We need a pneumatic three-jaw centric gripper for robot and machine-loading cells. It has to take round parts from outside or inside, bring them to centre, and leave a clear hole of at least 18 mm through its middle for the user's lines. We sell through dealers, who also change seals on a bench with hand tools. Plan on 400 a year. It's a premium product: grip and long life sell it, though we still watch cost.

Each jaw travels 8 mm. At 6 bar the three together should give 1,155 N closing and 1,358 N opening, for parts up to 3.85 kg held by friction. One stroke should take 0.08 s, and a part should come back to the same centre within 0.05 mm. Air is 2 to 8 bar; cells are indoors and dry, 5 to 60 °C. Without fingers and fittings, stay within 140 mm across with the jaws open, 70 mm high and 1.6 kg.

The adapter has three M8 holes equally spaced on a 94 mm circle, and two opposite 6 mm dowels on that circle, each 30° from a hole. Some users bolt down with M6 from the finger side. Air comes through G1/8 side fittings, or hose-free from two adapter holes at radius 40, 20° either side of one bolt. Fingers use two M4 screws 16 mm apart, with a 6 mm cross key and a 5 mm pin midway. Users add magnetic switches (5 mm wide, 30 long) or inductive ones on brackets with two M4 screws 18 apart. Valves are theirs too. We have turning, milling, grinding, spark erosion and an assembly room, plus the usual suppliers for castings, extrusions, sheet work, mouldings, heat treatment, coatings and seals.

The designer's answer:

**What the grip asks for**

At 6 bar each jaw must give 385 N closing and 453 N opening. At 8 bar that rises to 513 and 604 N. With friction of 0.1 at the fingers, 1,155 N holds 116 N, three times the 38 N weight of the heaviest part.

**1. One piston drives all three jaws**

Three radial cylinders would each need 453 / 0.6 = 755 mm², a 31 mm bore before friction. They would still need a separate linkage to keep the jaws in step. One ring-shaped piston with a hollow wedge hub does both jobs. Three slanted T-hooks on the hub run in T-slots in the jaws: up opens, down closes. Both strokes are powered, so the gripper holds from outside or inside.

**2. The slope is 35° from the axis**

The jaws get 0.14 mm over their 8 mm, to make up for the wedge's play, so the piston travels 8.14 / tan 35° = 11.6 mm. I assume friction of 0.12, a friction angle of 6.8°, at the wedge and jaw guides.

- At 45°, closing gives 1,602 × (1/tan 51.8° − 0.12) = about 1,070 N, which misses the target.
- At 25°, the stroke grows by 5.8 mm in both the cylinder and the jaws. Height goes from 59.4 to about 71 mm, over the limit.
- At 35°, closing gives about 1,600 N and opening 1,880 N, before seal drag and finger tilt.

**3. The cylinder is 67 mm, round a fixed tube**

The hub's stem is 33 mm, so the closing area is π/4 × (67² − 33²) = 2,670 mm², or 1,602 N at 6 bar. The opening area, round the 22 mm tube seat, is 3,145 mm², or 1,887 N. A 60 mm bore would leave about 1,180 N closing, with almost nothing for the seals.

The hole could run through a tail on the hub, sealed in the base. That tail would drop 11.6 mm below its seal, which now sits 3.6 mm above the mounting face, and would cost about 8 mm of height. A fixed tube with a 20 mm bore avoids this.

The piston's 66.5 mm rim stays off the cylinder; a split acetal ring guides it. Sliding seals are nitrile X-rings squeezed 12%.

**4. Hooks and slots are hardened and ground**

Each hook is 12 mm wide and 3.5 thick on a 5 mm web. At 8 bar, without friction, closing pulls each jaw with 2,136 / 3 / tan 35° = 1,017 N, or 1,241 N square to the slope. Closed, the lips overlap about 6.2 mm along the slope and 2.8 mm on each side: 1,241 / 35 = 35 MPa.

Fully open is worse, because the tips of the jaw's lips stand free above its shoulders. If only the 3.1 mm of lip rooted in the side walls carries the load, bending is 620 × 2.1 × 6 / (3.1 × 3.37²) = about 220 MPa. The core of case-hardened 16MnCr5 yields at about 600 MPa, so it takes a single pull; fatigue at the 0.5 mm roots and sliding wear are still to be worked out.

Working faces are held to ±0.005 mm, giving 0.04 to 0.08 mm of play.

**5. The jaws run under steel plates**

The 22 mm channels have hard-anodised floors and walls. Opening at 8 bar lifts each jaw with 2,516 / 3 = 839 N, so hardened 6.9 mm plates hold the shoulders down. T-channels cut in the body would put that load on aluminium lips. Separate plates also let each jaw drop in and slide down its hook.

Nominal jaw play is 0.04 mm in height and 0.08 across. Each 10 mm of finger height adds up to 604 × 10 / 23.5 = 257 N at the guides. The 23.5 mm runs from the full channel floor at radius 30 to the plate's end at 53.5.

**6. One body carries the adapter, air and switches**

A 110 mm body leaves 2.5 mm outside the M6 counterbores. Scallops between the jaws remove weight and leave 4 mm of cylinder wall. The front ledge stays at 42 mm to make room for the side ports; the rear ones drop to 24.5. M6 screws therefore come in two lengths.

The thinnest side wall that holds the cylinder's pressure is 2.2 mm, behind the magnetic-switch slots: 0.8 × 34 / 2.2 = 12 MPa. The roof is 2.5 mm thick under the 20 mm wide pockets for the hooks. As a strip clamped along both sides, it bends at 0.8 × 20² / (2 × 2.5²) = 26 MPa. Bar stock in 7075-T6 suits 400 a year. A casting would need a pattern, pressure-tight metal and nearly all the same machining.

Drillings of 2.5 mm join the side ports to the chambers. Risers meet them from two M5 base ports, plugged on delivery. A 0.08 s opening stroke asks for 3,145 × 145 / 4.9 = 93 m/s in the drilling. A ring magnet in the piston works the magnetic switches. Under two of the jaws the body has grooves and bracket holes for inductive ones, and every jaw takes an M3 switch target. No cables run inside; the user's hoses and switch leads stay outside or pass through the bore.

**Making**

- Body: turned, milled and fine-bored; channels and plate seats milled in one set-up; hard-anodised and polished.
- Wedge hub and jaws: 16MnCr5, machined with 0.5 mm roots, case-hardened, then ground, the hub's stem to its own body. The hub has a neck for wheel run-out.
- Guide plates: 16MnCr5, laser-cut, milled, hardened and ground flat.
- Piston and base cover: 6061-T6, turned in two chuckings and anodised.
- Centre tube: 6061-T6, fine-turned, hard-anodised and polished.
- Top cover: 0.8 mm DC01 sheet, laser-cut and blackened.
- Bought: magnet, guide ring, seals, dowels, screws and plugs.

**Assembly and service**

1. Press the dowels into the body and fit the stem seal. Grease seals and guides as they go in.
2. Fit the hub's rings and lower it in from above.
3. Drop in each jaw and slide it down its hook.
4. Fit the guide plates, check the stroke, then fit the top cover.
5. Turn the body over. Screw the piston, with magnet, seal and guide ring, onto the hub to 25 N m with thread lock. The jaws stop the hub turning.
6. Push in the centre tube, lay in the port rings and fit the base cover, its rings and plugs in place, with six M4 screws. At 8 bar they carry 0.8 × π/4 × (68² − 22²) / 6 = 434 N each.
7. Test for leaks at 8 bar and measure stroke and force.

Seals on the piston, tube and base come out from below. The stem seal needs the jaws and hub out.

**Check against the brief**

- Jaw travel: met only on nominal sizes. The wedge's play takes up to 0.08 / cos 35° = 0.1 mm, so stops set for just 8 mm would fall short. The dish in the base cover therefore lies 0.2 mm deeper, which adds 0.2 × tan 35° = 0.14 mm of jaw travel and leaves 8.14 − 0.1 = 8.04 mm. The jaws' play in height takes another 0.03 mm, and the general tolerances on boss, piston and dish (0.1 + 0.1 + 0.05 mm) up to 0.18 mm. That can leave 7.83 mm, a miss: the boss must sit higher and these heights be held closer, as closer heights alone would give 8.01 mm at best. Still to be measured are the full 8 mm and the gap of 0.3 mm under the closed hooks.
- Clear hole: met, 20 mm.
- Width: met, 125 mm over the open jaws' corners.
- Height: met, 59.4 mm over the cover screws. Their heads stand 1.4 mm above the finger pads, so wide fingers must clear them.
- Mass: 1.3 kg is the aim; the pieces add up to nearer 1.4 kg. Within 1.6 kg, to be confirmed by weighing.
- Grip forces: to be tested with real fingers.
- Payload: to be tested, together with the closing force at 6 and at 2 bar. At 2 bar the grip is about a third and barely holds 3.85 kg. The supply notes therefore call for a pressure switch at the gripper that blocks lifting when the air is too low for the part: 6 bar for 3.85 kg, and at 2 bar no more than 3.85 / 3 = 1.28 kg, provided the three jaws together still give 1,155 / 3 = 385 N there, as seal drag doesn't fall in step with the pressure.
- Stroke time: to be tested; there is no end cushioning.
- Centring within 0.05 mm: to be tested. A stem made 0.04 mm under its bore, to a tolerance of its own, could have 0.08 mm of play. The hub could then sit 0.04 mm off centre to either side, and two grips could differ by 0.08 mm. The stem is therefore ground to its own body's bore, with 0.015 to 0.025 mm of play at 20 °C, and hub and body are only replaced together. That leaves at most 0.025 + 0.016 = 0.041 mm at 60 °C, where the aluminium bore has opened by 0.016 mm against the steel stem. The jaws' 0.08 mm of play across isn't in that sum; how much of it reaches the part depends on the fingers' shape and must be worked out, with closer channels if it is too much. Free sliding from 5 to 60 °C is to be tested.
- Air pressure: the body's 12 and 26 MPa at 8 bar are far under the 150 MPa or so that 7075-T6 endures, even halved by hard-anodising. The base cover's bending and the boss that stops the piston have yet to be calculated; leaks at 8 bar and smooth running at 2 bar are to be tested.
- Temperature: met for the nitrile, rated about −30 to 100 °C, and the lithium grease, about −20 to 120 °C.
- Adapter, air, finger and switch connections: met in their sizes. For hose-free air the adapter must bring its own seal rings, and the user plugs the side ports. Whether the magnet trips the switches, 7.2 mm away, is to be tested.
- Dealer service: met, with a two-pin socket as the one special tool.
- Long life: not shown. The buyer must name a number of strokes, for an endurance test of hooks, guides, seals and uncushioned stops.
- Cost: not costed.

Weak spots still open: the jaw guides have no wipers, so dirt will wear them; add wipers, unless the buyer can rule out dirt. The inductive-switch grooves open the channel floor under two jaws beyond radius 42, and the pressure on the 4.5 mm left each side needs a sum. Nothing inside holds the grip if air fails, so the cell needs a pilot-operated check valve close to the gripper in each line that grips, with a vent to let the trapped air out before service. How long the seals keep that air in is to be tested.

design.py (build123d, millimetres) builds the pieces and their assembly, and ends with product, the parts list, where each made piece names the folder of its shop programs. Its other words: bodies: what moves as one, the first standing still; joins: how the copies of a body hold; joints: a tree, each at 0 in the pose drawn; flexible: thin and springy; stops: copies that meet at the end of a range; loops: pins that close a linkage; cables: drawn only; order: each copy with the way it comes from, and how far; show: about six seconds of the product at work; stands: false if it is held, hung or bolted down; mounted: what a wall, door or bench holds; along: threaded on before the wire is fixed; part_of: the larger machine; yearly: how many are made in a year; spec: the ratings, loads, sizes and flows of such a product; lead: screwed in along its way; drives: what moves each axis; tools: tool points with their payload; tolerances: datums, sizes and fits that matter, by piece. Part 1 of 2:

FILE: design.py
"""Pneumatic three-jaw centric gripper with a through-bore: 110 mm body, 8 mm stroke a jaw, jaws closed.

An annular piston moves a hollow wedge hub along the bore. The hub's three T-hooks run in
slanted T-slots of the jaws: piston up opens them, piston down closes them.
"""
import math

from build123d import *


# ---- Layout: angles about the bore, heights above the mounting face
JAW_ANGLES = (90, 210, 330)
SECTOR_ANGLES = (30, 150, 270)  # between the jaws
HALF_SECTOR = 60
BORE_D = 20
JAW_END_R = 53.5  # end of a closed jaw, and the flat under it
JAW_STROKE = 8.14  # 8, and a little more for the wedge's play
WEDGE_ANGLE = 35  # from the axis
WEDGE_RATIO = math.tan(math.radians(WEDGE_ANGLE))
PISTON_STROKE = JAW_STROKE / WEDGE_RATIO
EDGE, CORNER = 0.4, 0.6  # chamfers on outer edges, and on upright corners
LEAD = 0.3  # chamfer at the mouth of a small hole
ROOT = 0.5  # radius in the loaded inside corners of hardened pieces
SEAL_LEAD_L, SEAL_LEAD_R = 1, 0.4  # lead-in where a seal passes
DRILL_POINT = 140
PITCH = {3: 0.5, 4: 0.7, 5: 0.8, 8: 1.25}
TAP_DRILL = {3: 2.5, 4: 3.3, 5: 4.2, 8: 6.8}

# ---- Body, outside
BODY_D, BODY_H = 110, 50
CHANNEL_W, CHANNEL_Z = 22, 39
ARM_W = 42
SCALLOP_R, SCALLOP_BEND, SCALLOP_FILLET = 37.5, 25, 2  # wall from the axis, its bend into the arm, its foot
FRONT_LEDGE_Z = 42
REAR_LEDGE_Z = 24.5
LEDGE_Z = dict(zip(SECTOR_ANGLES, (REAR_LEDGE_Z, REAR_LEDGE_Z, FRONT_LEDGE_Z)))
LEDGE_EDGE_ANGLE = 64  # the chamfered stretch of a ledge's rim
GROOVE_ANGLES = JAW_ANGLES[1:]  # for inductive switches
GROOVE_W, GROOVE_R = 13, 48.5  # width, centre of the round bottom
BRACKET_M, BRACKET_PITCH, BRACKET_Z = 4, 18, 20
BRACKET_THREAD, BRACKET_DEPTH, BRACKET_LEAD = 8, 10, 0.7
SWITCH_ANGLES = (60, 120)  # T-slots for drop-in magnetic switches, 5 wide and up to 30 long
SWITCH_NECK, SWITCH_W, SWITCH_T, SWITCH_R, SWITCH_Z = 5.5, 7, 3.6, 36.2, 42

# ---- Mounting face: 3 x M8 and 2 x 6 H8 on a circle of 94
MOUNT_R = 47
MOUNT_M, MOUNT_THREAD, MOUNT_DEPTH, MOUNT_HOLE_D = 8, 11, 13, 6.5
MOUNT_CBORE_D, MOUNT_CBORE_H, MOUNT_LEAD = 11, 6.5, 0.8  # for ISO 4762 M6 from above
LOCATOR_ANGLES, LOCATOR_D, LOCATOR_DEPTH = (0, 180), 6, 10.5

# ---- Air: side ports G1/8 to ISO 228 and ISO 1179-1, direct ports M5 in the base
OPEN_PORT = (250, 13.5, 10.5)  # angle, height of the port, height of its drilling
CLOSE_PORT = (290, 32, 33.5)
PORTS = (OPEN_PORT, CLOSE_PORT)
PORT_D, PORT_PITCH, PORT_DRILL, PORT_THREAD, PORT_DEPTH, PORT_LEAD = 9.73, 0.907, 8.8, 8.5, 10, 0.4
SPOT_D, SPOT_R = 15.2, 53.5  # takes a fitting's hexagon of 13, or the collar of a DIN 908 plug
AIRWAY_D, AIRWAY_END_R = 2.5, 31.5
RISER_D, RISER_R, RISER_OVER = 4, 40, 1
PORT_RING_D, PORT_RING_CORD, PORT_RING_SEAT_D, PORT_RING_SEAT_H = 6, 1.5, 9.2, 1.15
PLUG_M, PLUG_L, PLUG_SUNK = 5, 4, 0.2

# ---- Sliding seals: greased X-rings to AS568, squeezed 12%
ROD_CORD, ROD_GLAND, ROD_GROOVE_W = 1.78, 1.57, 2.15  # on the stem and the tube
PISTON_CORD, PISTON_GLAND, PISTON_GROOVE_W = 2.62, 2.3, 3

# ---- Cylinder
CYLINDER_D = 67
MOUTH_D, MOUTH_Z = 68, 11.2  # takes the spigot, and eases the piston seal past the drilling
RECESS_D, RECESS_H = 103, 4  # takes the base cover
PISTON_Z = 15.3  # the hub's shoulder on the piston, jaws closed
STOP_Z = PISTON_Z + PISTON_STROKE  # the boss in the roof, on which the piston lands
BOSS_D, ROOF_Z = 41, 33
STEM_BORE_D = 33  # guides the hub: all round in the boss, and on the three arms above it
STEM_D = STEM_BORE_D - 0.02  # ground to its own body's bore: the play is 0.015 to 0.025
STEM_GROOVE_D, STEM_SEAL_Z = STEM_D + 2 * ROD_GLAND, 32.4
LOBE_W, LOBE_R, LOBE_CORNER, LOBE_Z = 20, 30, 5.5, 35.5  # room for the hub's hooks

# ---- Base cover, from its seat on the body
BASE_D, BASE_T = RECESS_D - 0.4, RECESS_H  # flush: the adapter bears on it round each mounting screw
SPIGOT_D, SPIGOT_H = MOUTH_D - 0.08, 5
SPIGOT_GROOVE_D, SPIGOT_GROOVE_W, SPIGOT_SEAL_Z, SPIGOT_CORD = 64.8, 2.7, 2.4, 2
DISH_D, DISH_Z = 48, 1.8  # the piston lands here
TUBE_SEAT_D, TUBE_SEAT_Z, FOOT_SEAL_Z = 22, -2.8, -0.4
BASE_SCREW_M, BASE_SCREW_L, BASE_SCREW_R = 4, 12, 41
BASE_SCREW_ANGLES = (15, 75, 105, 165, 230, 310)  # uneven: the cover fits one way only
BASE_SCREW_HEAD = 8.96  # ISO 10642
BASE_SCREW_HOLE, BASE_SCREW_SINK, BASE_SCREW_THREAD, BASE_SCREW_DEPTH = 4.5, 9.2, 9.5, 12
MOUNT_NOTCH_W, LOCATOR_HOLE_D = 9, 6.6
SWITCH_NOTCH_W, SWITCH_NOTCH_R, SWITCH_NOTCH_CORNER = 7.5, 35, 2.2

# ---- Piston, from the hub's shoulder
PISTON_D, PISTON_T = CYLINDER_D - 0.5, PISTON_Z - RECESS_H - DISH_Z  # only its seal and its guide ring touch the cylinder
PISTON_FOOT_D = 46
RIM_LOW, RIM_HIGH = -4.5, 5.5
PISTON_GROOVE_D, PISTON_SEAL_Z = CYLINDER_D - 2 * PISTON_GLAND, -1.6
GUIDE_GROOVE_W, GUIDE_GROOVE_H = 4, 1.55  # ISO 10766
GUIDE_GROOVE_D, GUIDE_Z = CYLINDER_D - 2 * GUIDE_GROOVE_H, 2.7
GUIDE_W, GUIDE_T, GUIDE_GAP = 3.9, 1.52, 2
BOSS_ROOM_D = BOSS_D + 1
MAGNET_BORE, MAGNET_D, MAGNET_T, MAGNET_Z = 48, 58, 3, 1.5
MAGNET_SEAT_D = MAGNET_D + 0.2
PILOT_BORE_D, PILOT_BORE_H = 28.6, 4.8
HUB_M, HUB_PITCH = 28, 1  # screwed on to 25 N m, with thread lock
SPANNER_D, SPANNER_R, SPANNER_DEPTH = 4, 19, 5

# ---- Wedge hub, from its shoulder
HUB_BORE_D = 22
PILOT_D, PILOT_L = PILOT_BORE_D - 0.02, 2.4
RELIEF_D, RELIEF_W, RELIEF_CORD = 26.2, 2.15, 1.5  # the thread's relief holds an O-ring
HUB_END, THREAD_LEAD = 0.3 - PISTON_T, 0.7
NECK_D, NECK_W = 32.2, 1.5  # run-out for the grinding wheel
HEAD_D, HEAD_LOW, HEAD_HIGH = 56, 20.5, 29.5
HEAD_CORE_D, HEAD_ARM_W, HEAD_FILLET = 32.4, 14, 5.5  # between its arms the head passes through the stem's bore
HUB_SEAL_Z = 6
FLANK_R = 14  # where the slanted flank meets the head's top
WEB_W, WEB_H, HOOK_W, HOOK_T = 5, 3.7, 12, 3.5  # square to the slope
HOOK_IN_R, HOOK_OUT_R = (FLANK_R + h / math.cos(math.radians(WEDGE_ANGLE)) for h in (WEB_H, WEB_H + HOOK_T))  # its working faces, at the top
HOOK_LEAD, HOOK_LEAD_ANGLE = 0.5, 30  # lead-in on both of them, for the jaw
HOOK_NOTCH_W, HOOK_NOTCH_H = 4, 1.3  # across the web: forms the inner lead-in

# ---- Jaw, from its underside below the cross slot
JAW_OUT = 12.5
JAW_IN = -29
JAW_R = JAW_END_R - JAW_OUT  # the cross slot, from the axis
JAW_W, JAW_BASE_H = CHANNEL_W - 0.08, BODY_H - CHANNEL_Z - 0.04
PAD_W, PAD_L, JAW_H = 12, 25, 19
JAW_BACK_H = 17.7  # passes under the top cover
FINGER_M, FINGER_PITCH, FINGER_THREAD, FINGER_DEPTH = 4, 16, 9, 10.5
KEY_W, KEY_H, KEY_BAND = 6, 3.5, 0.025  # cross slot 6 +0.025/0
KEY_SLOT_W = KEY_W + KEY_BAND / 2
FINGER_PIN_D, FINGER_PIN_DEPTH, FINGER_PIN_UNDER = 5, 6, 0.6  # 5 H9
ARCH_W, ARCH_Z, ARCH_L = 8, 4, 12.5
TARGET_M, TARGET_THREAD, TARGET_DEPTH = 3, 6, 7.5  # for a switch target
GREASE_D, GREASE_DEPTH, GREASE_X, GREASE_Z = 5, 0.8, (-18, 0), 5.5
WEDGE_PLAY, WEDGE_BACK = 0.03, 0.3  # at each working face, and at the flank
WEDGE_SIDE = ROOT + 0.2  # keeps the edges of hook and lips off the roots, where the wheel runs out
NOSE_L, NOSE_H = 2, 14  # takes the tips off the lips
HUB_DATUM = (FLANK_R, HEAD_HIGH)
JAW_DATUM = (FLANK_R - JAW_R, PISTON_Z + HEAD_HIGH - CHANNEL_Z)

# ---- Guide plates; places are (along the jaw from the axis, across it)
PLATE_T, PLATE_GAP, PLATE_ARM_W, PLATE_BEND = 6.9, 13, 40, 50
PLATE_IN_R = 18
PLATE_SCREWS = ((24.5, 14.5), (47, 14.5))
PLATE_SCREW_M, PLATE_SCREW_L, PLATE_SCREW_THREAD, PLATE_SCREW_DEPTH = 5, 12, 10.5, 13
PLATE_HOLE_D, PLATE_CBORE_D, PLATE_CBORE_H = 5.5, 9, 3.8
DOWEL_AT, DOWEL_D, DOWEL_L, DOWEL_IN = (36, 14.5), 3, 8, 5
DOWEL_SEAT_D = DOWEL_D - 0.02  # press fit
DOWEL_HOLE_D, DOWEL_HOLE_H, DOWEL_SLOT_L = 3.1, 4, 4.1  # one hole, and one slot that points at it
REAM_STOCK, REAM_UNDER = 0.2, 1  # the drill under a reamer: smaller, and deeper

# ---- Top cover and centre tube
COVER_T, COVER_D = 0.8, 59  # its top lies 0.3 under the jaws' pads, so that fingers pass over it
COVER_JAW_R, COVER_SECTOR_R = 28, 25  # its edges toward the jaws, and between them
COVER_SCREW_M, COVER_SCREW_L, COVER_SCREW_R, COVER_HOLE_D = 3, 6, 21, 3.4
COVER_Z = BODY_H + PLATE_T
TUBE_D = HUB_BORE_D - 0.08
TUBE_GROOVE_D = TUBE_D + 2 * ROD_GLAND  # in the hub and the base cover
TUBE_Z, TUBE_PLAY = RECESS_H + TUBE_SEAT_Z, 0.3
TUBE_L = COVER_Z - TUBE_Z - TUBE_PLAY

# ---- Ratings
BAR, MOST_BAR = 6, 8
CLOSING_AREA = math.pi / 4 * (CYLINDER_D**2 - STEM_BORE_D**2)
STROKE_TIME = 0.08
CLOSING_FORCE, OPENING_FORCE = 1155, 1358  # N, all three jaws at 6 bar
PAYLOAD_KG = 3.85


def polar(radius, angle):
    return radius * math.cos(math.radians(angle)), radius * math.sin(math.radians(angle))


def turned(point, angle):
    """A point of the plan, turned about the axis."""
    c, s = polar(1, angle)
    return point[0] * c - point[1] * s, point[0] * s + point[1] * c


def in_sector(*places):
    """Places beside a jaw, at both ends of a sector that lies along +x."""
    return [turned((along, -side * across), side * HALF_SECTOR) for side in (-1, 1) for along, across in places]


def in_all_sectors(*places):
    return [turned(point, angle) for angle in SECTOR_ANGLES for point in in_sector(*places)]


def about(angles):
    return Locations(*[Rot(0, 0, angle) for angle in angles])


def facing(angle, radius, z):
    """A plane that looks outward, with its y up."""
    return Plane((*polar(radius, angle), z), x_dir=(*polar(1, angle + 90), 0), z_dir=(*polar(1, angle), 0))


def from_below(points, z):
    return Locations(*[Pos(x, y, z) * Rot(180, 0, 0) for x, y in points])


def wedge_plane(datum):
    """Square to the slope: x runs across the jaw, y stands out from the hub's flank."""
    return Plane((datum[0], 0, datum[1]), x_dir=(0, -1, 0), z_dir=Vector(-WEDGE_RATIO, 0, 1))


def half_section(points):
    """The sketch that a turned piece is revolved from: (radius, height) corners."""
    with BuildSketch(Plane.XZ) as section:
        Polygon(*points, align=None)
    return section.sketch


def groove(radius, bottom, middle, width):
    """Four corners of a seal groove, going up."""
    low, high = middle - width / 2, middle + width / 2
    return [(radius, low), (bottom, low), (bottom, high), (radius, high)]


class SteppedHole(BasePartObject):
    """A hole of (diameter, depth) steps down from each location, with a chamfered mouth and the drill's point."""

    def __init__(self, *steps, lead=0.0, point=DRILL_POINT):
        mouth, (last, deepest) = steps[0][0] / 2, steps[-1]
        corners, top = [(0, LEAD), (mouth + lead, LEAD), *([(mouth + lead, 0)] if lead else [])], lead
        for d, depth in steps:
            corners += [(d / 2, -top), (d / 2, -depth)]
            top = depth
        corners.append((0, -deepest - last / 2 * math.tan(math.radians(90 - point / 2))))
        face = Face(Wire.make_polygon([(r, 0, z) for r, z in corners]))
        super().__init__(Solid.revolve(face, 360, Axis.Z), mode=Mode.SUBTRACT)


def tapped_hole(size, thread, depth, lead=LEAD):
    SteppedHole((size, thread), (TAP_DRILL[size], depth), lead=lead)


def reamed_hole(d, depth, under=REAM_UNDER, point=DRILL_POINT):
    SteppedHole((d, depth), (round(d - REAM_STOCK, 1), depth + under), lead=LEAD, point=point)


def body_outline():
    """The round body with a flat under each jaw."""
    with BuildSketch() as outline:
        Circle(BODY_D / 2)
        with about(JAW_ANGLES), Locations((JAW_END_R, 0)):
            Rectangle(BODY_D, BODY_D, align=(Align.MIN, Align.CENTER), mode=Mode.SUBTRACT)
    return outline.sketch


def scallop_corner():
    """Where a scallop's wall meets the side of an arm, in a sector along +x."""
    c, s = polar(1, HALF_SECTOR)
    return SCALLOP_R, (SCALLOP_R * s - ARM_W / 2) / c


def scallop_outline():
    x, y = scallop_corner()
    far_x, far_y = turned((BODY_D, -ARM_W / 2), HALF_SECTOR)
    with BuildSketch() as outline:
        Polygon((x, -y), (far_x, -far_y), (BODY_D, -far_y), (BODY_D, far_y), (far_x, far_y), (x, y), align=None)
        fillet(outline.vertices().group_by(Axis.X)[0], SCALLOP_BEND)
    return outline.sketch


def open_notch(radius, width):
    """A round-bottomed notch along +x, open outward; radius is the centre of its bottom."""
    with BuildSketch() as notch:
        SlotCenterPoint((BODY_D / 2 + width, 0), (radius, 0), width)
    return notch.sketch


def groove_mouth():
    """The chamfers on both edges of a switch groove along +x."""
    x, y = JAW_END_R - CORNER, GROOVE_W / 2
    with BuildSketch() as mouth:
        Polygon((x, -y), (x + 2 * CORNER, -y - 2 * CORNER), (x + 2 * CORNER, y + 2 * CORNER), (x, y), align=None)
    return mouth.sketch


def channel_section():
    """A jaw's channel, seen from its end, with a lead-in on both top edges."""
    half = [(CHANNEL_W / 2, CHANNEL_Z), (CHANNEL_W / 2, BODY_H - LEAD), (CHANNEL_W / 2 + 2 * LEAD, BODY_H + LEAD)]
    with BuildSketch() as section:
        Polygon(*half, *[(-y, z) for y, z in half[::-1]], align=None)
    return section.sketch


def make_scallop(ledge_z):
    with BuildPart() as scallop:
        with BuildSketch(Plane.XY.offset(ledge_z)):
            add(scallop_outline())
        extrude(amount=BODY_H)
        fillet(scallop.edges().group_by(Axis.Z)[0], SCALLOP_FILLET)
    return scallop.part


def make_body():
    r, recess, mouth, cylinder, stem = BODY_D / 2, RECESS_D / 2, MOUTH_D / 2, CYLINDER_D / 2, STEM_BORE_D / 2
    with BuildPart() as body:
        with BuildSketch():
            add(body_outline())
        extrude(amount=BODY_H)

        # Three scallops leave the arms
        scallops = [Rot(0, 0, angle) * make_scallop(z) for angle, z in LEDGE_Z.items()]
        add(scallops, mode=Mode.SUBTRACT)
        chamfer(body.edges().group_by(Axis.Z)[-1] + body.edges().group_by(Axis.Z)[0], EDGE)
        for angle, z in LEDGE_Z.items():
            edge = half_section([(r - 2 * EDGE, z + EDGE), (r + EDGE, z - 2 * EDGE), (r + EDGE, z + EDGE)])
            revolve(Rot(0, 0, angle - LEDGE_EDGE_ANGLE / 2) * edge, Axis.Z, LEDGE_EDGE_ANGLE, mode=Mode.SUBTRACT)

        # Seat of the base cover, cylinder, boss, stem bore with its seal
        revolve(half_section([
            (0, 0), (recess + EDGE, 0), (recess, EDGE), (recess, RECESS_H),
            (mouth + SEAL_LEAD_R, RECESS_H), (mouth, RECESS_H + SEAL_LEAD_L), (mouth, MOUTH_Z),
            (cylinder, MOUTH_Z + SEAL_LEAD_L), (cylinder, ROOF_Z), (BOSS_D / 2, ROOF_Z), (BOSS_D / 2, STOP_Z),
            (stem + LEAD, STOP_Z), (stem, STOP_Z + LEAD),
            *groove(stem, STEM_GROOVE_D / 2, STEM_SEAL_Z, ROD_GROOVE_W),
            (stem, BODY_H - EDGE), (stem + EDGE, BODY_H), (0, BODY_H)]), Axis.Z, mode=Mode.SUBTRACT)

        # Jaw channels, and a lobe for each hook
        with BuildSketch(*[facing(angle, 0, 0) for angle in JAW_ANGLES]):
            add(channel_section())
        extrude(amount=BODY_D, mode=Mode.SUBTRACT)
        with BuildSketch(Plane.XY.offset(LOBE_Z)), about(JAW_ANGLES):
            RectangleRounded(LOBE_R, LOBE_W, LOBE_CORNER, align=(Align.MIN, Align.CENTER))
        extrude(amount=BODY_H, mode=Mode.SUBTRACT)

        # Screws and dowels of the guide plates
        with Locations(Pos(0, 0, BODY_H)):
            with Locations(*in_all_sectors(*PLATE_SCREWS)):
                tapped_hole(PLATE_SCREW_M, PLATE_SCREW_THREAD, PLATE_SCREW_DEPTH)
            with Locations(*in_all_sectors(DOWEL_AT)):
                reamed_hole(DOWEL_SEAT_D, DOWEL_IN)

        # Mounting holes: M6 from above, or M8 from below
        for angle, z in LEDGE_Z.items():
            with Locations((*polar(MOUNT_R, angle), z)):
                SteppedHole((MOUNT_CBORE_D, MOUNT_CBORE_H), (MOUNT_HOLE_D, z), lead=MOUNT_LEAD)
        with from_below([polar(MOUNT_R, angle) for angle in SECTOR_ANGLES], RECESS_H):
            tapped_hole(MOUNT_M, MOUNT_THREAD, MOUNT_DEPTH)
        with from_below([polar(MOUNT_R, angle) for angle in LOCATOR_ANGLES], RECESS_H):
            reamed_hole(LOCATOR_D, LOCATOR_DEPTH)
        with from_below([polar(BASE_SCREW_R, angle) for angle in BASE_SCREW_ANGLES], RECESS_H):
            tapped_hole(BASE_SCREW_M, BASE_SCREW_THREAD, BASE_SCREW_DEPTH)

        # Air: spot face, port, drilling into the chamber, riser from the base
        for angle, port_z, airway_z in PORTS:
            with BuildSketch(facing(angle, SPOT_R, port_z)):
                Circle(SPOT_D / 2)
            extrude(amount=r - SPOT_R + 1, mode=Mode.SUBTRACT)
            with Locations(facing(angle, SPOT_R, port_z)):
                SteppedHole((PORT_D, PORT_THREAD), (PORT_DRILL, PORT_DEPTH), lead=PORT_LEAD, point=180)
            with Locations(facing(angle, SPOT_R, airway_z)):
                SteppedHole((AIRWAY_D, SPOT_R - AIRWAY_END_R))
            with from_below([polar(RISER_R, angle)], RECESS_H):
                SteppedHole((PORT_RING_SEAT_D, PORT_RING_SEAT_H), (RISER_D, airway_z + RISER_OVER - RECESS_H))

        # Grooves and bracket holes for inductive switches
        with BuildSketch(), about(GROOVE_ANGLES):
            add(open_notch(GROOVE_R, GROOVE_W))
            add(groove_mouth())
        extrude(amount=CHANNEL_Z, mode=Mode.SUBTRACT)
        with Locations(*[facing(angle, JAW_END_R, BRACKET_Z) for angle in GROOVE_ANGLES]), GridLocations(BRACKET_PITCH, 0, 2, 1):
            tapped_hole(BRACKET_M, BRACKET_THREAD, BRACKET_DEPTH, lead=BRACKET_LEAD)

        # T-slots for magnetic switches, open at the base
        for width, depth in ((SWITCH_NECK, r), (SWITCH_W, SWITCH_T)):
            with BuildSketch(*[facing(angle, SWITCH_R, 0) for angle in SWITCH_ANGLES]):
                SlotCenterPoint((0, 0), (0, SWITCH_Z), width)
            extrude(amount=depth, mode=Mode.SUBTRACT)
    return body.part


def base_cover_notches():
    """Notches in the rim: for the mounting screws, the switch grooves and the switch slots."""
    with BuildSketch() as notches:
        with about(SECTOR_ANGLES):
            add(open_notch(MOUNT_R, MOUNT_NOTCH_W))
        with about(GROOVE_ANGLES):
            add(open_notch(GROOVE_R, GROOVE_W))
        with about(SWITCH_ANGLES), Locations((SWITCH_NOTCH_R, 0)):
            RectangleRounded(BASE_D / 4, SWITCH_NOTCH_W, SWITCH_NOTCH_CORNER, align=(Align.MIN, Align.CENTER))
    return notches.sketch


def make_base_cover():
    bore, rim, spigot, dish, seat = BORE_D / 2, BASE_D / 2, SPIGOT_D / 2, DISH_D / 2, TUBE_SEAT_D / 2
    with BuildPart() as cover:
        revolve(half_section([
            (bore + EDGE, -BASE_T), (rim - EDGE, -BASE_T), (rim, EDGE - BASE_T), (rim, -EDGE), (rim - EDGE, 0), (spigot, 0),
            *groove(spigot, SPIGOT_GROOVE_D / 2, SPIGOT_SEAL_Z, SPIGOT_GROOVE_W),
            (spigot, SPIGOT_H - EDGE), (spigot - EDGE, SPIGOT_H), (dish + SPIGOT_H - DISH_Z, SPIGOT_H), (dish, DISH_Z),
            (seat + EDGE, DISH_Z), (seat, DISH_Z - EDGE),
            *groove(seat, TUBE_GROOVE_D / 2, FOOT_SEAL_Z, ROD_GROOVE_W)[::-1],
            (seat, TUBE_SEAT_Z), (bore, TUBE_SEAT_Z), (bore, EDGE - BASE_T)]), Axis.Z)
        extrude(base_cover_notches(), amount=-BASE_T, mode=Mode.SUBTRACT)
        with from_below([polar(BASE_SCREW_R, angle) for angle in BASE_SCREW_ANGLES], -BASE_T):
            SteppedHole((BASE_SCREW_HOLE, BASE_T), lead=(BASE_SCREW_SINK - BASE_SCREW_HOLE) / 2)
        with from_below([polar(MOUNT_R, angle) for angle in LOCATOR_ANGLES], -BASE_T):
            SteppedHole((LOCATOR_HOLE_D, BASE_T), lead=LEAD)
        with from_below([polar(RISER_R, port[0]) for port in PORTS], -BASE_T):
            SteppedHole((PLUG_M, BASE_T), lead=LEAD)
    return cover.part


def make_piston():
    thread, pilot, rim, foot, seat = HUB_M / 2, PILOT_BORE_D / 2, PISTON_D / 2, PISTON_FOOT_D / 2, MAGNET_SEAT_D / 2
    with BuildPart() as piston:
        revolve(half_section([
            (thread + LEAD, -PISTON_T), (foot, -PISTON_T), (foot + PISTON_T + RIM_LOW, RIM_LOW),
            (rim - LEAD, RIM_LOW), (rim, RIM_LOW + LEAD),
            *groove(rim, PISTON_GROOVE_D / 2, PISTON_SEAL_Z, PISTON_GROOVE_W),
            *groove(rim, GUIDE_GROOVE_D / 2, GUIDE_Z, GUIDE_GROOVE_W),
            (rim, RIM_HIGH - LEAD), (rim - LEAD, RIM_HIGH),
            (seat + LEAD, RIM_HIGH), (seat, RIM_HIGH - LEAD), (seat, MAGNET_Z), (BOSS_ROOM_D / 2, MAGNET_Z), (BOSS_ROOM_D / 2, 0),
            (pilot + SEAL_LEAD_R, 0), (pilot, -SEAL_LEAD_L), (pilot, -PILOT_BORE_H),
            (thread, thread - pilot - PILOT_BORE_H), (thread, LEAD - PISTON_T)]), Axis.Z)
        with from_below([(SPANNER_R, 0), (-SPANNER_R, 0)], -PISTON_T):  # for a two-pin socket
            SteppedHole((SPANNER_D, SPANNER_DEPTH), lead=LEAD)
    return piston.part


def head_waste():
    """What is milled from the hub's head between its three arms."""
    with BuildSketch() as arms:
        Circle(HEAD_CORE_D / 2)
        with about(JAW_ANGLES):
            Rectangle(HEAD_D, HEAD_ARM_W, align=(Align.MIN, Align.CENTER))
        fillet(arms.vertices().sort_by_distance((0, 0, 0))[:2 * len(JAW_ANGLES)], HEAD_FILLET)
    with BuildSketch() as waste:
        Circle(HEAD_D / 2 + 1)
        add(arms.sketch, mode=Mode.SUBTRACT)
    return waste.sketch


def make_wedge_waste():
    """What is milled from the hub's head round one hook."""
    start, drop = HOOK_OUT_R - HOOK_LEAD, HOOK_T * math.tan(math.radians(HOOK_LEAD_ANGLE))
    with BuildPart() as waste:
        with BuildSketch(wedge_plane(HUB_DATUM)) as section:
            Rectangle(HEAD_D, HEAD_D / 2, align=(Align.CENTER, Align.MIN))
            Rectangle(WEB_W, WEB_H, align=(Align.CENTER, Align.MIN), mode=Mode.SUBTRACT)
            with Locations((0, WEB_H)):
                Rectangle(HOOK_W, HOOK_T, align=(Align.CENTER, Align.MIN), mode=Mode.SUBTRACT)
            fillet(section.vertices().filter_by_position(Axis.X, -WEB_W / 2 - ROOT, WEB_W / 2 + ROOT), ROOT)
        extrude(amount=HEAD_D / 2, both=True)
        with BuildSketch(Plane.XZ):  # the two lead-ins
            Polygon((start, HEAD_HIGH), (start + HOOK_T, HEAD_HIGH - drop), (start + HOOK_T, HEAD_HIGH), align=None)
            with Locations((HOOK_IN_R + HOOK_LEAD, HEAD_HIGH)):
                RectangleRounded(HOOK_NOTCH_W, 2 * HOOK_NOTCH_H, ROOT, align=(Align.MAX, Align.CENTER))
        extrude(amount=HOOK_W, both=True)
    return waste.part


def make_wedge_hub():
    bore, thread, pilot, stem = HUB_BORE_D / 2, HUB_M / 2, PILOT_D / 2, STEM_D / 2
    waste = make_wedge_waste()
    with BuildPart() as hub:
        revolve(half_section([
            (bore + SEAL_LEAD_R, HUB_END), (thread - THREAD_LEAD, HUB_END), (thread, HUB_END + THREAD_LEAD),
            (thread, -PILOT_L - RELIEF_W), (RELIEF_D / 2, -PILOT_L - RELIEF_W), (RELIEF_D / 2, -PILOT_L),
            (pilot - LEAD, -PILOT_L), (pilot, LEAD - PILOT_L), (pilot, 0),
            (stem - SEAL_LEAD_R, 0), (stem, SEAL_LEAD_L),
            (stem, HEAD_LOW - NECK_W), (NECK_D / 2, HEAD_LOW - NECK_W), (NECK_D / 2, HEAD_LOW),
            (HEAD_D / 2, HEAD_LOW), (HEAD_D / 2, HEAD_HIGH), (bore + SEAL_LEAD_R, HEAD_HIGH), (bore, HEAD_HIGH - SEAL_LEAD_L),
            *groove(bore, TUBE_GROOVE_D / 2, HUB_SEAL_Z, ROD_GROOVE_W)[::-1],
            (bore, HUB_END + SEAL_LEAD_L)]), Axis.Z)
        with BuildSketch(Plane.XY.offset(HEAD_LOW)):
            add(head_waste())
        extrude(amount=HEAD_HIGH - HEAD_LOW, mode=Mode.SUBTRACT)
        with about(JAW_ANGLES):  # three slanted T-hooks
            add(waste, mode=Mode.SUBTRACT)
    return hub.part


def make_jaw():
    base, pad = JAW_W / 2, PAD_W / 2
    with BuildPart() as jaw:
        # Inverted T
        with BuildSketch(Plane.YZ.offset(JAW_IN)) as section:
            Polygon((-base, 0), (base, 0), (base, JAW_BASE_H), (pad, JAW_BASE_H), (pad, JAW_H),
                    (-pad, JAW_H), (-pad, JAW_BASE_H), (-base, JAW_BASE_H), align=None)
            fillet(section.vertices().group_by(Axis.Y)[1].sort_by(Axis.X)[1:3], ROOT)
            chamfer(section.vertices().group_by(Axis.Y)[0], EDGE)
        extrude(amount=JAW_OUT - JAW_IN)

        # Step behind the pads, nose, cross slot
        with BuildSketch(Plane.XZ):
            with Locations((JAW_OUT - PAD_L, JAW_BACK_H), (JAW_IN + NOSE_L, NOSE_H)):
                Rectangle(PAD_L, JAW_H, align=(Align.MAX, Align.MIN))
            with Locations((0, JAW_H)):
                Rectangle(KEY_SLOT_W, 2 * KEY_H)
        extrude(amount=JAW_W, both=True, mode=Mode.SUBTRACT)

        # Slanted end and T-slot for the hub's hook
        with BuildSketch(wedge_plane(JAW_DATUM)):
            with Locations((0, WEDGE_BACK)):
                Rectangle(2 * JAW_W, JAW_H, align=(Align.CENTER, Align.MAX))
            Rectangle(WEB_W + 2 * WEDGE_SIDE, WEB_H, align=(Align.CENTER, Align.MIN))
            with Locations((0, WEB_H + HOOK_T / 2)):
                RectangleRounded(HOOK_W + 2 * WEDGE_SIDE, HOOK_T + 2 * WEDGE_PLAY, ROOT)
        extrude(amount=2 * JAW_H, both=True, mode=Mode.SUBTRACT)

        # Arched recess, with the hole for a switch target
        with BuildSketch(Plane.YZ.offset(JAW_OUT)):
            SlotCenterPoint((0, 0), (0, ARCH_Z), ARCH_W)
        extrude(amount=-ARCH_L, mode=Mode.SUBTRACT)
        with Locations(facing(0, JAW_OUT - ARCH_L, ARCH_Z)):
            tapped_hole(TARGET_M, TARGET_THREAD, TARGET_DEPTH, lead=0)

        # Finger holes; the outer one runs into the recess
        with Locations((-FINGER_PITCH / 2, 0, JAW_H)):
            tapped_hole(FINGER_M, FINGER_THREAD, FINGER_DEPTH)
        with Locations((FINGER_PITCH / 2, 0, JAW_H)):
            tapped_hole(FINGER_M, FINGER_THREAD, JAW_H - ARCH_Z)
        with Locations((0, 0, JAW_H - KEY_H)):
            reamed_hole(FINGER_PIN_D, FINGER_PIN_DEPTH, under=FINGER_PIN_UNDER, point=180)

        # Grease pockets in both flanks
        with BuildSketch(Plane.XZ.offset(base), Plane.XZ.offset(-base)), Locations(*[(x, GREASE_Z) for x in GREASE_X]):
            Circle(GREASE_D / 2)
        extrude(amount=GREASE_DEPTH, both=True, mode=Mode.SUBTRACT)
    return jaw.part


def plate_outline():
    """A guide plate in a sector along +x, from one jaw to the next."""
    c, s = polar(1, HALF_SECTOR)
    inner = (PLATE_IN_R - s * PLATE_GAP / 2) / c
    corners = in_sector((inner, PLATE_GAP / 2), (JAW_END_R, PLATE_GAP / 2), (JAW_END_R, PLATE_ARM_W / 2))
    with BuildSketch() as outline:
        Polygon(*corners[:3], (PLATE_ARM_W / 2 / s, 0), *corners[:2:-1], align=None)
        fillet(outline.vertices().sort_by_distance((PLATE_ARM_W / 2 / s, 0, 0))[0], PLATE_BEND)
        Circle(BODY_D / 2, mode=Mode.INTERSECT)
        chamfer([outline.vertices().sort_by_distance((*corner, 0))[0] for corner in corners[1::3]], CORNER)
        chamfer([outline.vertices().group_by(Axis.X)[-1][k] for k in (0, 1)], CORNER)
    return outline.sketch


def make_guide_plate():
    with BuildPart() as plate:
        extrude(plate_outline(), amount=PLATE_T)
        chamfer(plate.edges().group_by(Axis.Z)[-1], EDGE)
        with Locations(Pos(0, 0, PLATE_T)):
            with Locations(*in_sector(*PLATE_SCREWS)):
                SteppedHole((PLATE_CBORE_D, PLATE_CBORE_H), (PLATE_HOLE_D, PLATE_T), lead=LEAD)
                floors = plate.edges().filter_by_position(Axis.Z, PLATE_T - PLATE_CBORE_H - LEAD, PLATE_T - PLATE_CBORE_H + LEAD)
                fillet(floors.filter_by(GeomType.CIRCLE).group_by(SortBy.RADIUS)[-1], ROOT)
            with Locations((COVER_SCREW_R, 0)):
                SteppedHole((COVER_SCREW_M, PLATE_T), lead=LEAD)
        hole, slot = in_sector(DOWEL_AT)
        with from_below([hole], 0):
            SteppedHole((DOWEL_HOLE_D, DOWEL_HOLE_H), lead=LEAD)
        with BuildSketch(), Locations(slot):
            SlotOverall(DOWEL_SLOT_L, DOWEL_HOLE_D, rotation=90)
        extrude(amount=DOWEL_HOLE_H, mode=Mode.SUBTRACT)
        chamfer(plate.edges(Select.LAST).group_by(Axis.Z)[0], LEAD)
    return plate.part


def cover_outline():
    with BuildSketch() as outline:
        Circle(COVER_D / 2)
        for angles, radius in ((JAW_ANGLES, COVER_JAW_R), (SECTOR_ANGLES, COVER_SECTOR_R)):
            with about(angles), Locations((radius, 0)):
                Rectangle(COVER_D, COVER_D, align=(Align.MIN, Align.CENTER), mode=Mode.SUBTRACT)
    return outline.sketch


def make_top_cover():
    with BuildPart() as cover:
        extrude(cover_outline(), amount=COVER_T)
        Hole(BORE_D / 2)
        with Locations(*[polar(COVER_SCREW_R, angle) for angle in SECTOR_ANGLES]):
            Hole(COVER_HOLE_D / 2)
    return cover.part


def make_centre_tube():
    bore, outside = BORE_D / 2, TUBE_D / 2
    with BuildPart() as tube:  # both ends alike
        revolve(half_section([
            (bore, 0), (outside - SEAL_LEAD_R, 0), (outside, SEAL_LEAD_L),
            (outside, TUBE_L - SEAL_LEAD_L), (outside - SEAL_LEAD_R, TUBE_L), (bore, TUBE_L)]), Axis.Z)
    return tube.part


# ---- Bought pieces
def make_magnet():
    with BuildPart() as magnet:
        with BuildSketch():
            Circle(MAGNET_D / 2)
            Circle(MAGNET_BORE / 2, mode=Mode.SUBTRACT)
        extrude(amount=MAGNET_T)
    return magnet.part


def make_guide_ring():
    with BuildPart() as ring:
        with BuildSketch():
            Circle(GUIDE_GROOVE_D / 2 + GUIDE_T)
            Circle(GUIDE_GROOVE_D / 2, mode=Mode.SUBTRACT)
            Rectangle(CYLINDER_D, GUIDE_GAP, align=(Align.MIN, Align.CENTER), mode=Mode.SUBTRACT)
        extrude(amount=GUIDE_W / 2, both=True)
    return ring.part


def make_x_ring(bore, cord):
    with BuildPart() as ring:
        with BuildSketch(Plane.XZ), Locations(((bore + cord) / 2, 0)):  # four lobes
            RectangleRounded(cord, cord, 0.22 * cord)
            with PolarLocations(0.7 * cord, 4):
                Circle(0.3 * cord, mode=Mode.SUBTRACT)
        revolve(axis=Axis.Z)
    return ring.part


def make_o_ring(bore, cord):
    with BuildPart() as ring:
        Torus((bore + cord) / 2, cord / 2)
    return ring.part


def screw_tip(size, length):
    return [(0, -length), (size * 0.38, -length), (size / 2, size * 0.12 - length)]


def hex_socket(top, across_flats):
    with BuildSketch(Plane.XY.offset(top)) as socket:
        RegularPolygon(across_flats / 2, 6, major_radius=False)
    return socket.sketch


def make_plate_screw():
    head_d, head_h, key, key_depth = 8.5, 3.5, 3, 2.7  # DIN 7984 M5
    with BuildPart() as screw:
        revolve(half_section([*screw_tip(PLATE_SCREW_M, PLATE_SCREW_L), (PLATE_SCREW_M / 2, 0),
                              (head_d / 2 - 0.2, 0), (head_d / 2, 0.2), (head_d / 2, head_h), (0, head_h)]), Axis.Z)
        fillet(screw.edges().filter_by(GeomType.CIRCLE).sort_by(Axis.Z)[-1], EDGE)
        extrude(hex_socket(head_h, key), amount=-key_depth, mode=Mode.SUBTRACT)
    return screw.part


def make_cover_screw():
    head_d, head_h, rim, crown_d, key, key_depth = 5.7, 1.65, 0.25, 2.6, 2, 1.1  # ISO 7380 M3
    with BuildPart() as screw:
        with BuildSketch(Plane.XZ):
            with BuildLine():
                Polyline((crown_d / 2, head_h), (0, head_h), *screw_tip(COVER_SCREW_M, COVER_SCREW_L), (COVER_SCREW_M / 2, 0), (head_d / 2, 0), (head_d / 2, rim))
                RadiusArc((head_d / 2, rim), (crown_d / 2, head_h), -head_d / 2)
            make_face()
        revolve(axis=Axis.Z)
        extrude(hex_socket(head_h, key), amount=-key_depth, mode=Mode.SUBTRACT)
    return screw.part


def make_base_screw():
    head_d, key, key_depth = BASE_SCREW_HEAD, 2.5, 1.6  # ISO 10642 M4
    with BuildPart() as screw:
        revolve(half_section([*screw_tip(BASE_SCREW_M, BASE_SCREW_L), (BASE_SCREW_M / 2, (BASE_SCREW_M - head_d) / 2), (head_d / 2, 0), (0, 0)]), Axis.Z)
        extrude(hex_socket(0, key), amount=-key_depth, mode=Mode.SUBTRACT)
    return screw.part


def make_port_plug():
    key, key_depth = 2.5, 1.6  # ISO 4026 M5
    with BuildPart() as plug:
        revolve(half_section([*screw_tip(PLUG_M, PLUG_L), (PLUG_M / 2, 0), (0, 0)]), Axis.Z)
        extrude(hex_socket(0, key), amount=-key_depth, mode=Mode.SUBTRACT)
    return plug.part


def make_dowel():
    with BuildPart() as dowel:
        Cylinder(DOWEL_D / 2, DOWEL_L, align=(Align.CENTER, Align.CENTER, Align.MIN))
        chamfer(dowel.edges().filter_by(GeomType.CIRCLE), LEAD)
    return dowel.part

X_RINGS = {  # bore and cord: AS568 sizes 143, 027 and 020
    "Piston seal": (61.6, PISTON_CORD),
    "Stem seal": (33.05, ROD_CORD),
    "Tube seal": (21.95, ROD_CORD),
}
O_RINGS = {
    "Hub seal": (26, RELIEF_CORD),
    "Base seal": (64, SPIGOT_CORD),  # stretched on its groove, so that it stays inside the mouth's lead-in
    "Port seal": (PORT_RING_D, PORT_RING_CORD),
}

if __name__ == "__main__":
    jaw, plate, dowel = make_jaw(), make_guide_plate(), make_dowel()
    plate_screw, cover_screw, base_screw, plug = make_plate_screw(), make_cover_screw(), make_base_screw(), make_port_plug()
    ring = {name: make(*size) for make, sizes in ((make_x_ring, X_RINGS), (make_o_ring, O_RINGS)) for name, size in sizes.items()}
    base_screw_z = RECESS_H - BASE_T + (BASE_SCREW_SINK - BASE_SCREW_HEAD) / 2
    assembly = Compound(children=[
        Location() * make_body(),  # Body-1
        Pos(0, 0, RECESS_H) * make_base_cover(),  # Base cover-1
        Pos(0, 0, PISTON_Z) * make_piston(),  # Piston-1
        Pos(0, 0, PISTON_Z) * make_wedge_hub(),  # Wedge hub-1
        *[Rot(0, 0, angle) * Pos(JAW_R, 0, CHANNEL_Z) * jaw for angle in JAW_ANGLES],  # Jaw
        *[Rot(0, 0, angle) * Pos(0, 0, BODY_H) * plate for angle in SECTOR_ANGLES],  # Guide plate
        Pos(0, 0, TUBE_Z) * make_centre_tube(),  # Centre tube-1
        Pos(0, 0, COVER_Z) * make_top_cover(),  # Top cover-1
        Pos(0, 0, PISTON_Z + MAGNET_Z) * make_magnet(),  # Magnet-1
        Pos(0, 0, PISTON_Z + GUIDE_Z) * make_guide_ring(),  # Guide ring-1
        *[Pos(x, y, BODY_H - DOWEL_IN) * dowel for x, y in in_all_sectors(DOWEL_AT)],  # Dowel
        *[Pos(x, y, COVER_Z - PLATE_CBORE_H) * plate_screw for x, y in in_all_sectors(*PLATE_SCREWS)],  # Plate screw
        *[Pos(*polar(COVER_SCREW_R, angle), COVER_Z + COVER_T) * cover_screw for angle in SECTOR_ANGLES],  # Cover screw
        *[Pos(*polar(BASE_SCREW_R, angle), base_screw_z) * Rot(180, 0, 0) * base_screw for angle in BASE_SCREW_ANGLES],  # Base screw
        *[Pos(*polar(RISER_R, port[0]), RECESS_H - BASE_T + PLUG_SUNK) * Rot(180, 0, 0) * plug for port in PORTS],  # Port plug
        Pos(0, 0, PISTON_Z + PISTON_SEAL_Z) * ring["Piston seal"],  # Piston seal-1
        Pos(0, 0, STEM_SEAL_Z) * ring["Stem seal"],  # Stem seal-1
        *[Pos(0, 0, z) * ring["Tube seal"] for z in (PISTON_Z + HUB_SEAL_Z, RECESS_H + FOOT_SEAL_Z)],  # Tube seal
        Pos(0, 0, PISTON_Z - PILOT_L - RELIEF_W / 2) * ring["Hub seal"],  # Hub seal-1
        Pos(0, 0, RECESS_H + SPIGOT_SEAL_Z) * ring["Base seal"],  # Base seal-1
        *[Pos(*polar(RISER_R, port[0]), RECESS_H + PORT_RING_SEAT_H / 2) * ring["Port seal"] for port in PORTS],  # Port seal
    ])


def copies(name, count):
    return [f"{name}-{n + 1}" for n in range(count)]


def outward(angle):
    return [*polar(1, angle), 0]


def up_the_slope(angle):
    return [*polar(-math.sin(math.radians(WEDGE_ANGLE)), angle), math.cos(math.radians(WEDGE_ANGLE))]


def hook_middle(angle):
    """A point in the middle of a hook."""
    middle = wedge_plane(HUB_DATUM).from_local_coords((0, WEB_H + HOOK_T / 2, -HOOK_W / 2))
    return [*polar(middle.X, angle), PISTON_Z + middle.Z]


def on_wedge(datum, across, height):
    """A point on a working face of the wedge, so far out from the flank, halfway down the head."""
    middle = -(HEAD_HIGH - HEAD_LOW) / 2 / math.cos(math.radians(WEDGE_ANGLE)) - height * WEDGE_RATIO
    return list(wedge_plane(datum).from_local_coords((across, height, middle)))


def port_mouth(port):
    return [*polar(SPOT_R - 2, port[0]), port[1]]


def chamber(port):
    """A point in the cylinder, in front of a port's drilling."""
    return [*polar(AIRWAY_END_R - 1, port[0]), port[2] - 1]


UP, DOWN = [0, 0, 1], [0, 0, -1]
JAWS = list(enumerate(JAW_ANGLES, 1))
HOOK_TRAVEL = 8  # a jaw's way down its hook when it is fitted
# A channel's floor, its walls and the seat of the guide plate, as (across the jaw, height): they set the jaw's play
GUIDE_FACES = [(0, CHANNEL_Z), (-CHANNEL_W / 2, BODY_H - 1), (CHANNEL_W / 2, BODY_H - 1), (ARM_W / 2 - 2, BODY_H)]
GUIDE_BAND = 0.015
# The wedge's working faces, as (across, out from the flank); each lies within its band all over, which holds the slope too.
# The play is 0.04 to 0.08, and the three jaws stand within 0.012 of their radius.
LIP_MIDDLE = (WEB_W + HOOK_W) / 4
HOOK_FACES = [(0, WEB_H + HOOK_T), (-LIP_MIDDLE, WEB_H), (LIP_MIDDLE, WEB_H)]
SLOT_FACES = [(0, WEB_H + HOOK_T + WEDGE_PLAY), (-LIP_MIDDLE, WEB_H - WEDGE_PLAY), (LIP_MIDDLE, WEB_H - WEDGE_PLAY)]
WEDGE_BAND = 0.005
FLUSH_BAND = 0.02  # depth of the base cover's seat, and thickness of its flange

product = {
    "name": "Pneumatic three-jaw centric gripper with through-bore",
    "yearly": 400,
    "pieces": {
        "Body": {"folder": "body", "material": "aluminium 7075-T6", "finish": "black anodised"},
        "Base cover": {"folder": "base_cover", "material": "aluminium 6061-T6", "finish": "black anodised"},
        "Piston": {"folder": "piston", "material": "aluminium 6061-T6", "finish": "anodised aluminium",
                   "threads": [{"male": False, "d": HUB_M, "pitch": HUB_PITCH, "from": [0, 0, -PILOT_BORE_H], "to": [0, 0, -PISTON_T]}]},
        "Wedge hub": {"folder": "wedge_hub", "material": "case-hardening steel 16MnCr5", "finish": "ground steel",
                      "threads": [{"male": True, "d": HUB_M, "pitch": HUB_PITCH, "from": [0, 0, -PILOT_L - RELIEF_W], "to": [0, 0, HUB_END]}]},
        "Jaw": {"folder": "jaw", "material": "case-hardening steel 16MnCr5", "finish": "ground steel"},
        "Guide plate": {"folder": "guide_plate", "material": "case-hardening steel 16MnCr5", "finish": "ground steel"},
        "Centre tube": {"folder": "centre_tube", "material": "aluminium 6061-T6", "finish": "black anodised"},
        "Top cover": {"folder": "top_cover", "material": "steel DC01", "finish": "blackened steel"},
        "Magnet": {"bought": f"ring magnet {MAGNET_D} x {MAGNET_BORE} x {MAGNET_T}, magnetised along the axis", "material": "bonded neodymium", "finish": "dark grey plastic", "grams": 15},
        "Guide ring": {"bought": f"split piston guide ring for a {CYLINDER_D} bore, groove {GUIDE_GROOVE_W} x {GUIDE_GROOVE_H}, ISO 10766", "material": "acetal (POM)", "finish": "white plastic", "grams": 1.7, "flexible": True},
        "Dowel": {"bought": f"hardened dowel pin {DOWEL_D} m6 x {DOWEL_L}, steel, ISO 8734", "material": "hardened steel, 60 HRC", "finish": "ground steel", "grams": 0.44},
        "Plate screw": {"bought": f"low-head socket cap screw DIN 7984 M{PLATE_SCREW_M}x{PLATE_SCREW_L}, 10.9", "material": "steel", "finish": "blackened steel", "grams": 3.2,
                        "threads": [{"male": True, "d": PLATE_SCREW_M, "pitch": PITCH[PLATE_SCREW_M], "from": [0, 0, 0], "to": [0, 0, -PLATE_SCREW_L]}]},
        "Cover screw": {"bought": f"ISO7380 M{COVER_SCREW_M}x{COVER_SCREW_L}", "finish": "stainless steel"},
        "Base screw": {"bought": f"ISO10642 M{BASE_SCREW_M}x{BASE_SCREW_L}", "finish": "blackened steel"},
        "Port plug": {"bought": f"ISO4026 M{PLUG_M}x{PLUG_L}", "finish": "blackened steel"},
        **{name: {"bought": f"X-ring seal {bore} x {cord}, NBR 70", "material": "rubber NBR", "finish": "black rubber"} for name, (bore, cord) in X_RINGS.items()},
        **{name: {"bought": f"ORING {bore}x{cord}", "material": "rubber NBR", "finish": "black rubber"} for name, (bore, cord) in O_RINGS.items()},
    },
    "bodies": {
        "housing": ["Body-1"],
        "piston": ["Piston-1", "Wedge hub-1", "Magnet-1", "Guide ring-1", "Piston seal-1", "Hub seal-1", "Tube seal-1"],
        **{f"jaw {n}": [f"Jaw-{n}"] for n, _ in JAWS},
    },
    # Screws and the piston's thread get a medium thread lock, the port plugs a sealant; all come apart, so none is listed as glued
    "joins": [
        *[[dowel, "Body-1", "press"] for dowel in copies("Dowel", 6)],
        ["Magnet-1", "Piston-1", "glue"],
    ],
    "joints": [
        {"name": "piston", "type": "slide", "on": "housing", "moves": "piston", "at": [0, 0, STEM_SEAL_Z], "axis": UP, "range": [0, PISTON_STROKE]},
        *[{"name": f"jaw {n}", "type": "slide", "on": "housing", "moves": f"jaw {n}", "at": [*polar(JAW_R, angle), CHANNEL_Z + JAW_BASE_H / 2],
           "axis": outward(angle), "range": [0, JAW_STROKE]} for n, angle in JAWS],
    ],
    # Each is a flat T-hook in a T-slot, not a pin
    "loops": [{"between": [f"jaw {n}", "piston"], "type": "slot", "at": hook_middle(angle), "axis": outward(angle + 90), "along": up_the_slope(angle)} for n, angle in JAWS],
    "stops": [
        {"joint": "piston", "at": 0, "between": ["Piston-1", "Base cover-1"]},
        {"joint": "piston", "at": PISTON_STROKE, "between": ["Piston-1", "Body-1"]},
    ],
    # Closing stroke, the weaker one: area times pressure, before friction
    "drives": [{"joint": "piston", "by": ["Body-1", "Piston-1"], "rated": round(CLOSING_AREA * BAR / 10), "peak": round(CLOSING_AREA * MOST_BAR / 10),
                "speed": round(PISTON_STROKE / STROKE_TIME), "brake": False}],
    # The three jaws share the payload, on fingers that the user makes
    "tools": [{"on": "Jaw-1", "at": [*polar(JAW_R, JAW_ANGLES[0]), CHANNEL_Z + JAW_H], "payload_kg": PAYLOAD_KG}],
    # Supply: air at 2 to 8 bar, 68 cm3 a double stroke, from the cell's 5/2 valve. The lower port opens the jaws,
    # the upper one closes them; the plugged M5 ports in the base do the same without hoses.
    # The cell needs a pressure switch at the gripper that blocks lifting when the air is too low for the part: 6 bar for
    # 3.85 kg, and at 2 bar no more than 1.28 kg, provided the three jaws together still give 385 N there.
    # There is no electric rail: switches for the piston's magnet, their cables and the stop circuit belong to the cell.
    "cables": [],
    # Seals, cylinder, tube, wedge and guides get an NLGI 2 lithium grease as they go in.
    "order": [
        {"put": ["Body-1"]},
        {"put": copies("Dowel", 6), "from": UP, "travel": 15},
        {"put": ["Stem seal-1"], "from": UP, "travel": 30},
        {"group": "hub set", "steps": [
            {"put": ["Wedge hub-1"]},
            {"put": ["Tube seal-1"], "from": DOWN, "travel": 25},
            {"put": ["Hub seal-1"], "from": DOWN, "travel": 15},
        ]},
        {"put": ["@hub set"], "from": UP, "travel": 55},
        # One jaw at a time: down into its channel, then down its hook until it rests on the floor
        *[{"put": [f"Jaw-{n}"], "path": [[HOOK_TRAVEL * v for v in up_the_slope(angle)], [0, 0, 20]]} for n, angle in JAWS],
        {"put": copies("Guide plate", 3), "from": UP, "travel": 20},
        {"put": copies("Plate screw", 12), "from": UP, "travel": 25},
        {"put": ["Top cover-1"], "from": UP, "travel": 15},
        {"put": copies("Cover screw", 3), "from": UP, "travel": 15},
        # Hub and jaws are now shut in, and the body is turned over
        {"group": "piston set", "steps": [
            {"put": ["Piston-1"]},
            {"put": ["Magnet-1"], "from": UP, "travel": 15},
            {"put": ["Piston seal-1"], "from": DOWN, "travel": 15},
            {"put": ["Guide ring-1"], "from": UP, "travel": 15},
        ]},
        # Screwed on by a two-pin socket on a straight driver; the jaws keep the hub from turning
        {"put": ["@piston set"], "path": [[0, 0, HUB_END + PILOT_BORE_H], [0, 0, -30]], "lead": HUB_PITCH, "at": [0, 0, PISTON_Z]},
        {"put": ["Centre tube-1"], "from": DOWN, "travel": 65},
        {"put": copies("Port seal", 2), "from": DOWN, "travel": 15},
        {"group": "base set", "steps": [
            {"put": ["Base cover-1"]},
            {"put": ["Base seal-1"], "from": UP, "travel": 15},
            {"put": ["Tube seal-2"], "from": UP, "travel": 15},
            {"put": copies("Port plug", 2), "from": DOWN, "travel": 15},
        ]},
        {"put": ["@base set"], "from": DOWN, "travel": 25},
        {"put": copies("Base screw", 6), "from": DOWN, "travel": 20},
    ],
    "show": [
        {"move": {"piston": PISTON_STROKE}, "seconds": 1.5},
        {"move": {"piston": PISTON_STROKE / 3}, "seconds": 1.5},
        {"move": {"piston": PISTON_STROKE}, "seconds": 1.5},
        {"move": {"piston": 0}, "seconds": 1.5},
    ],
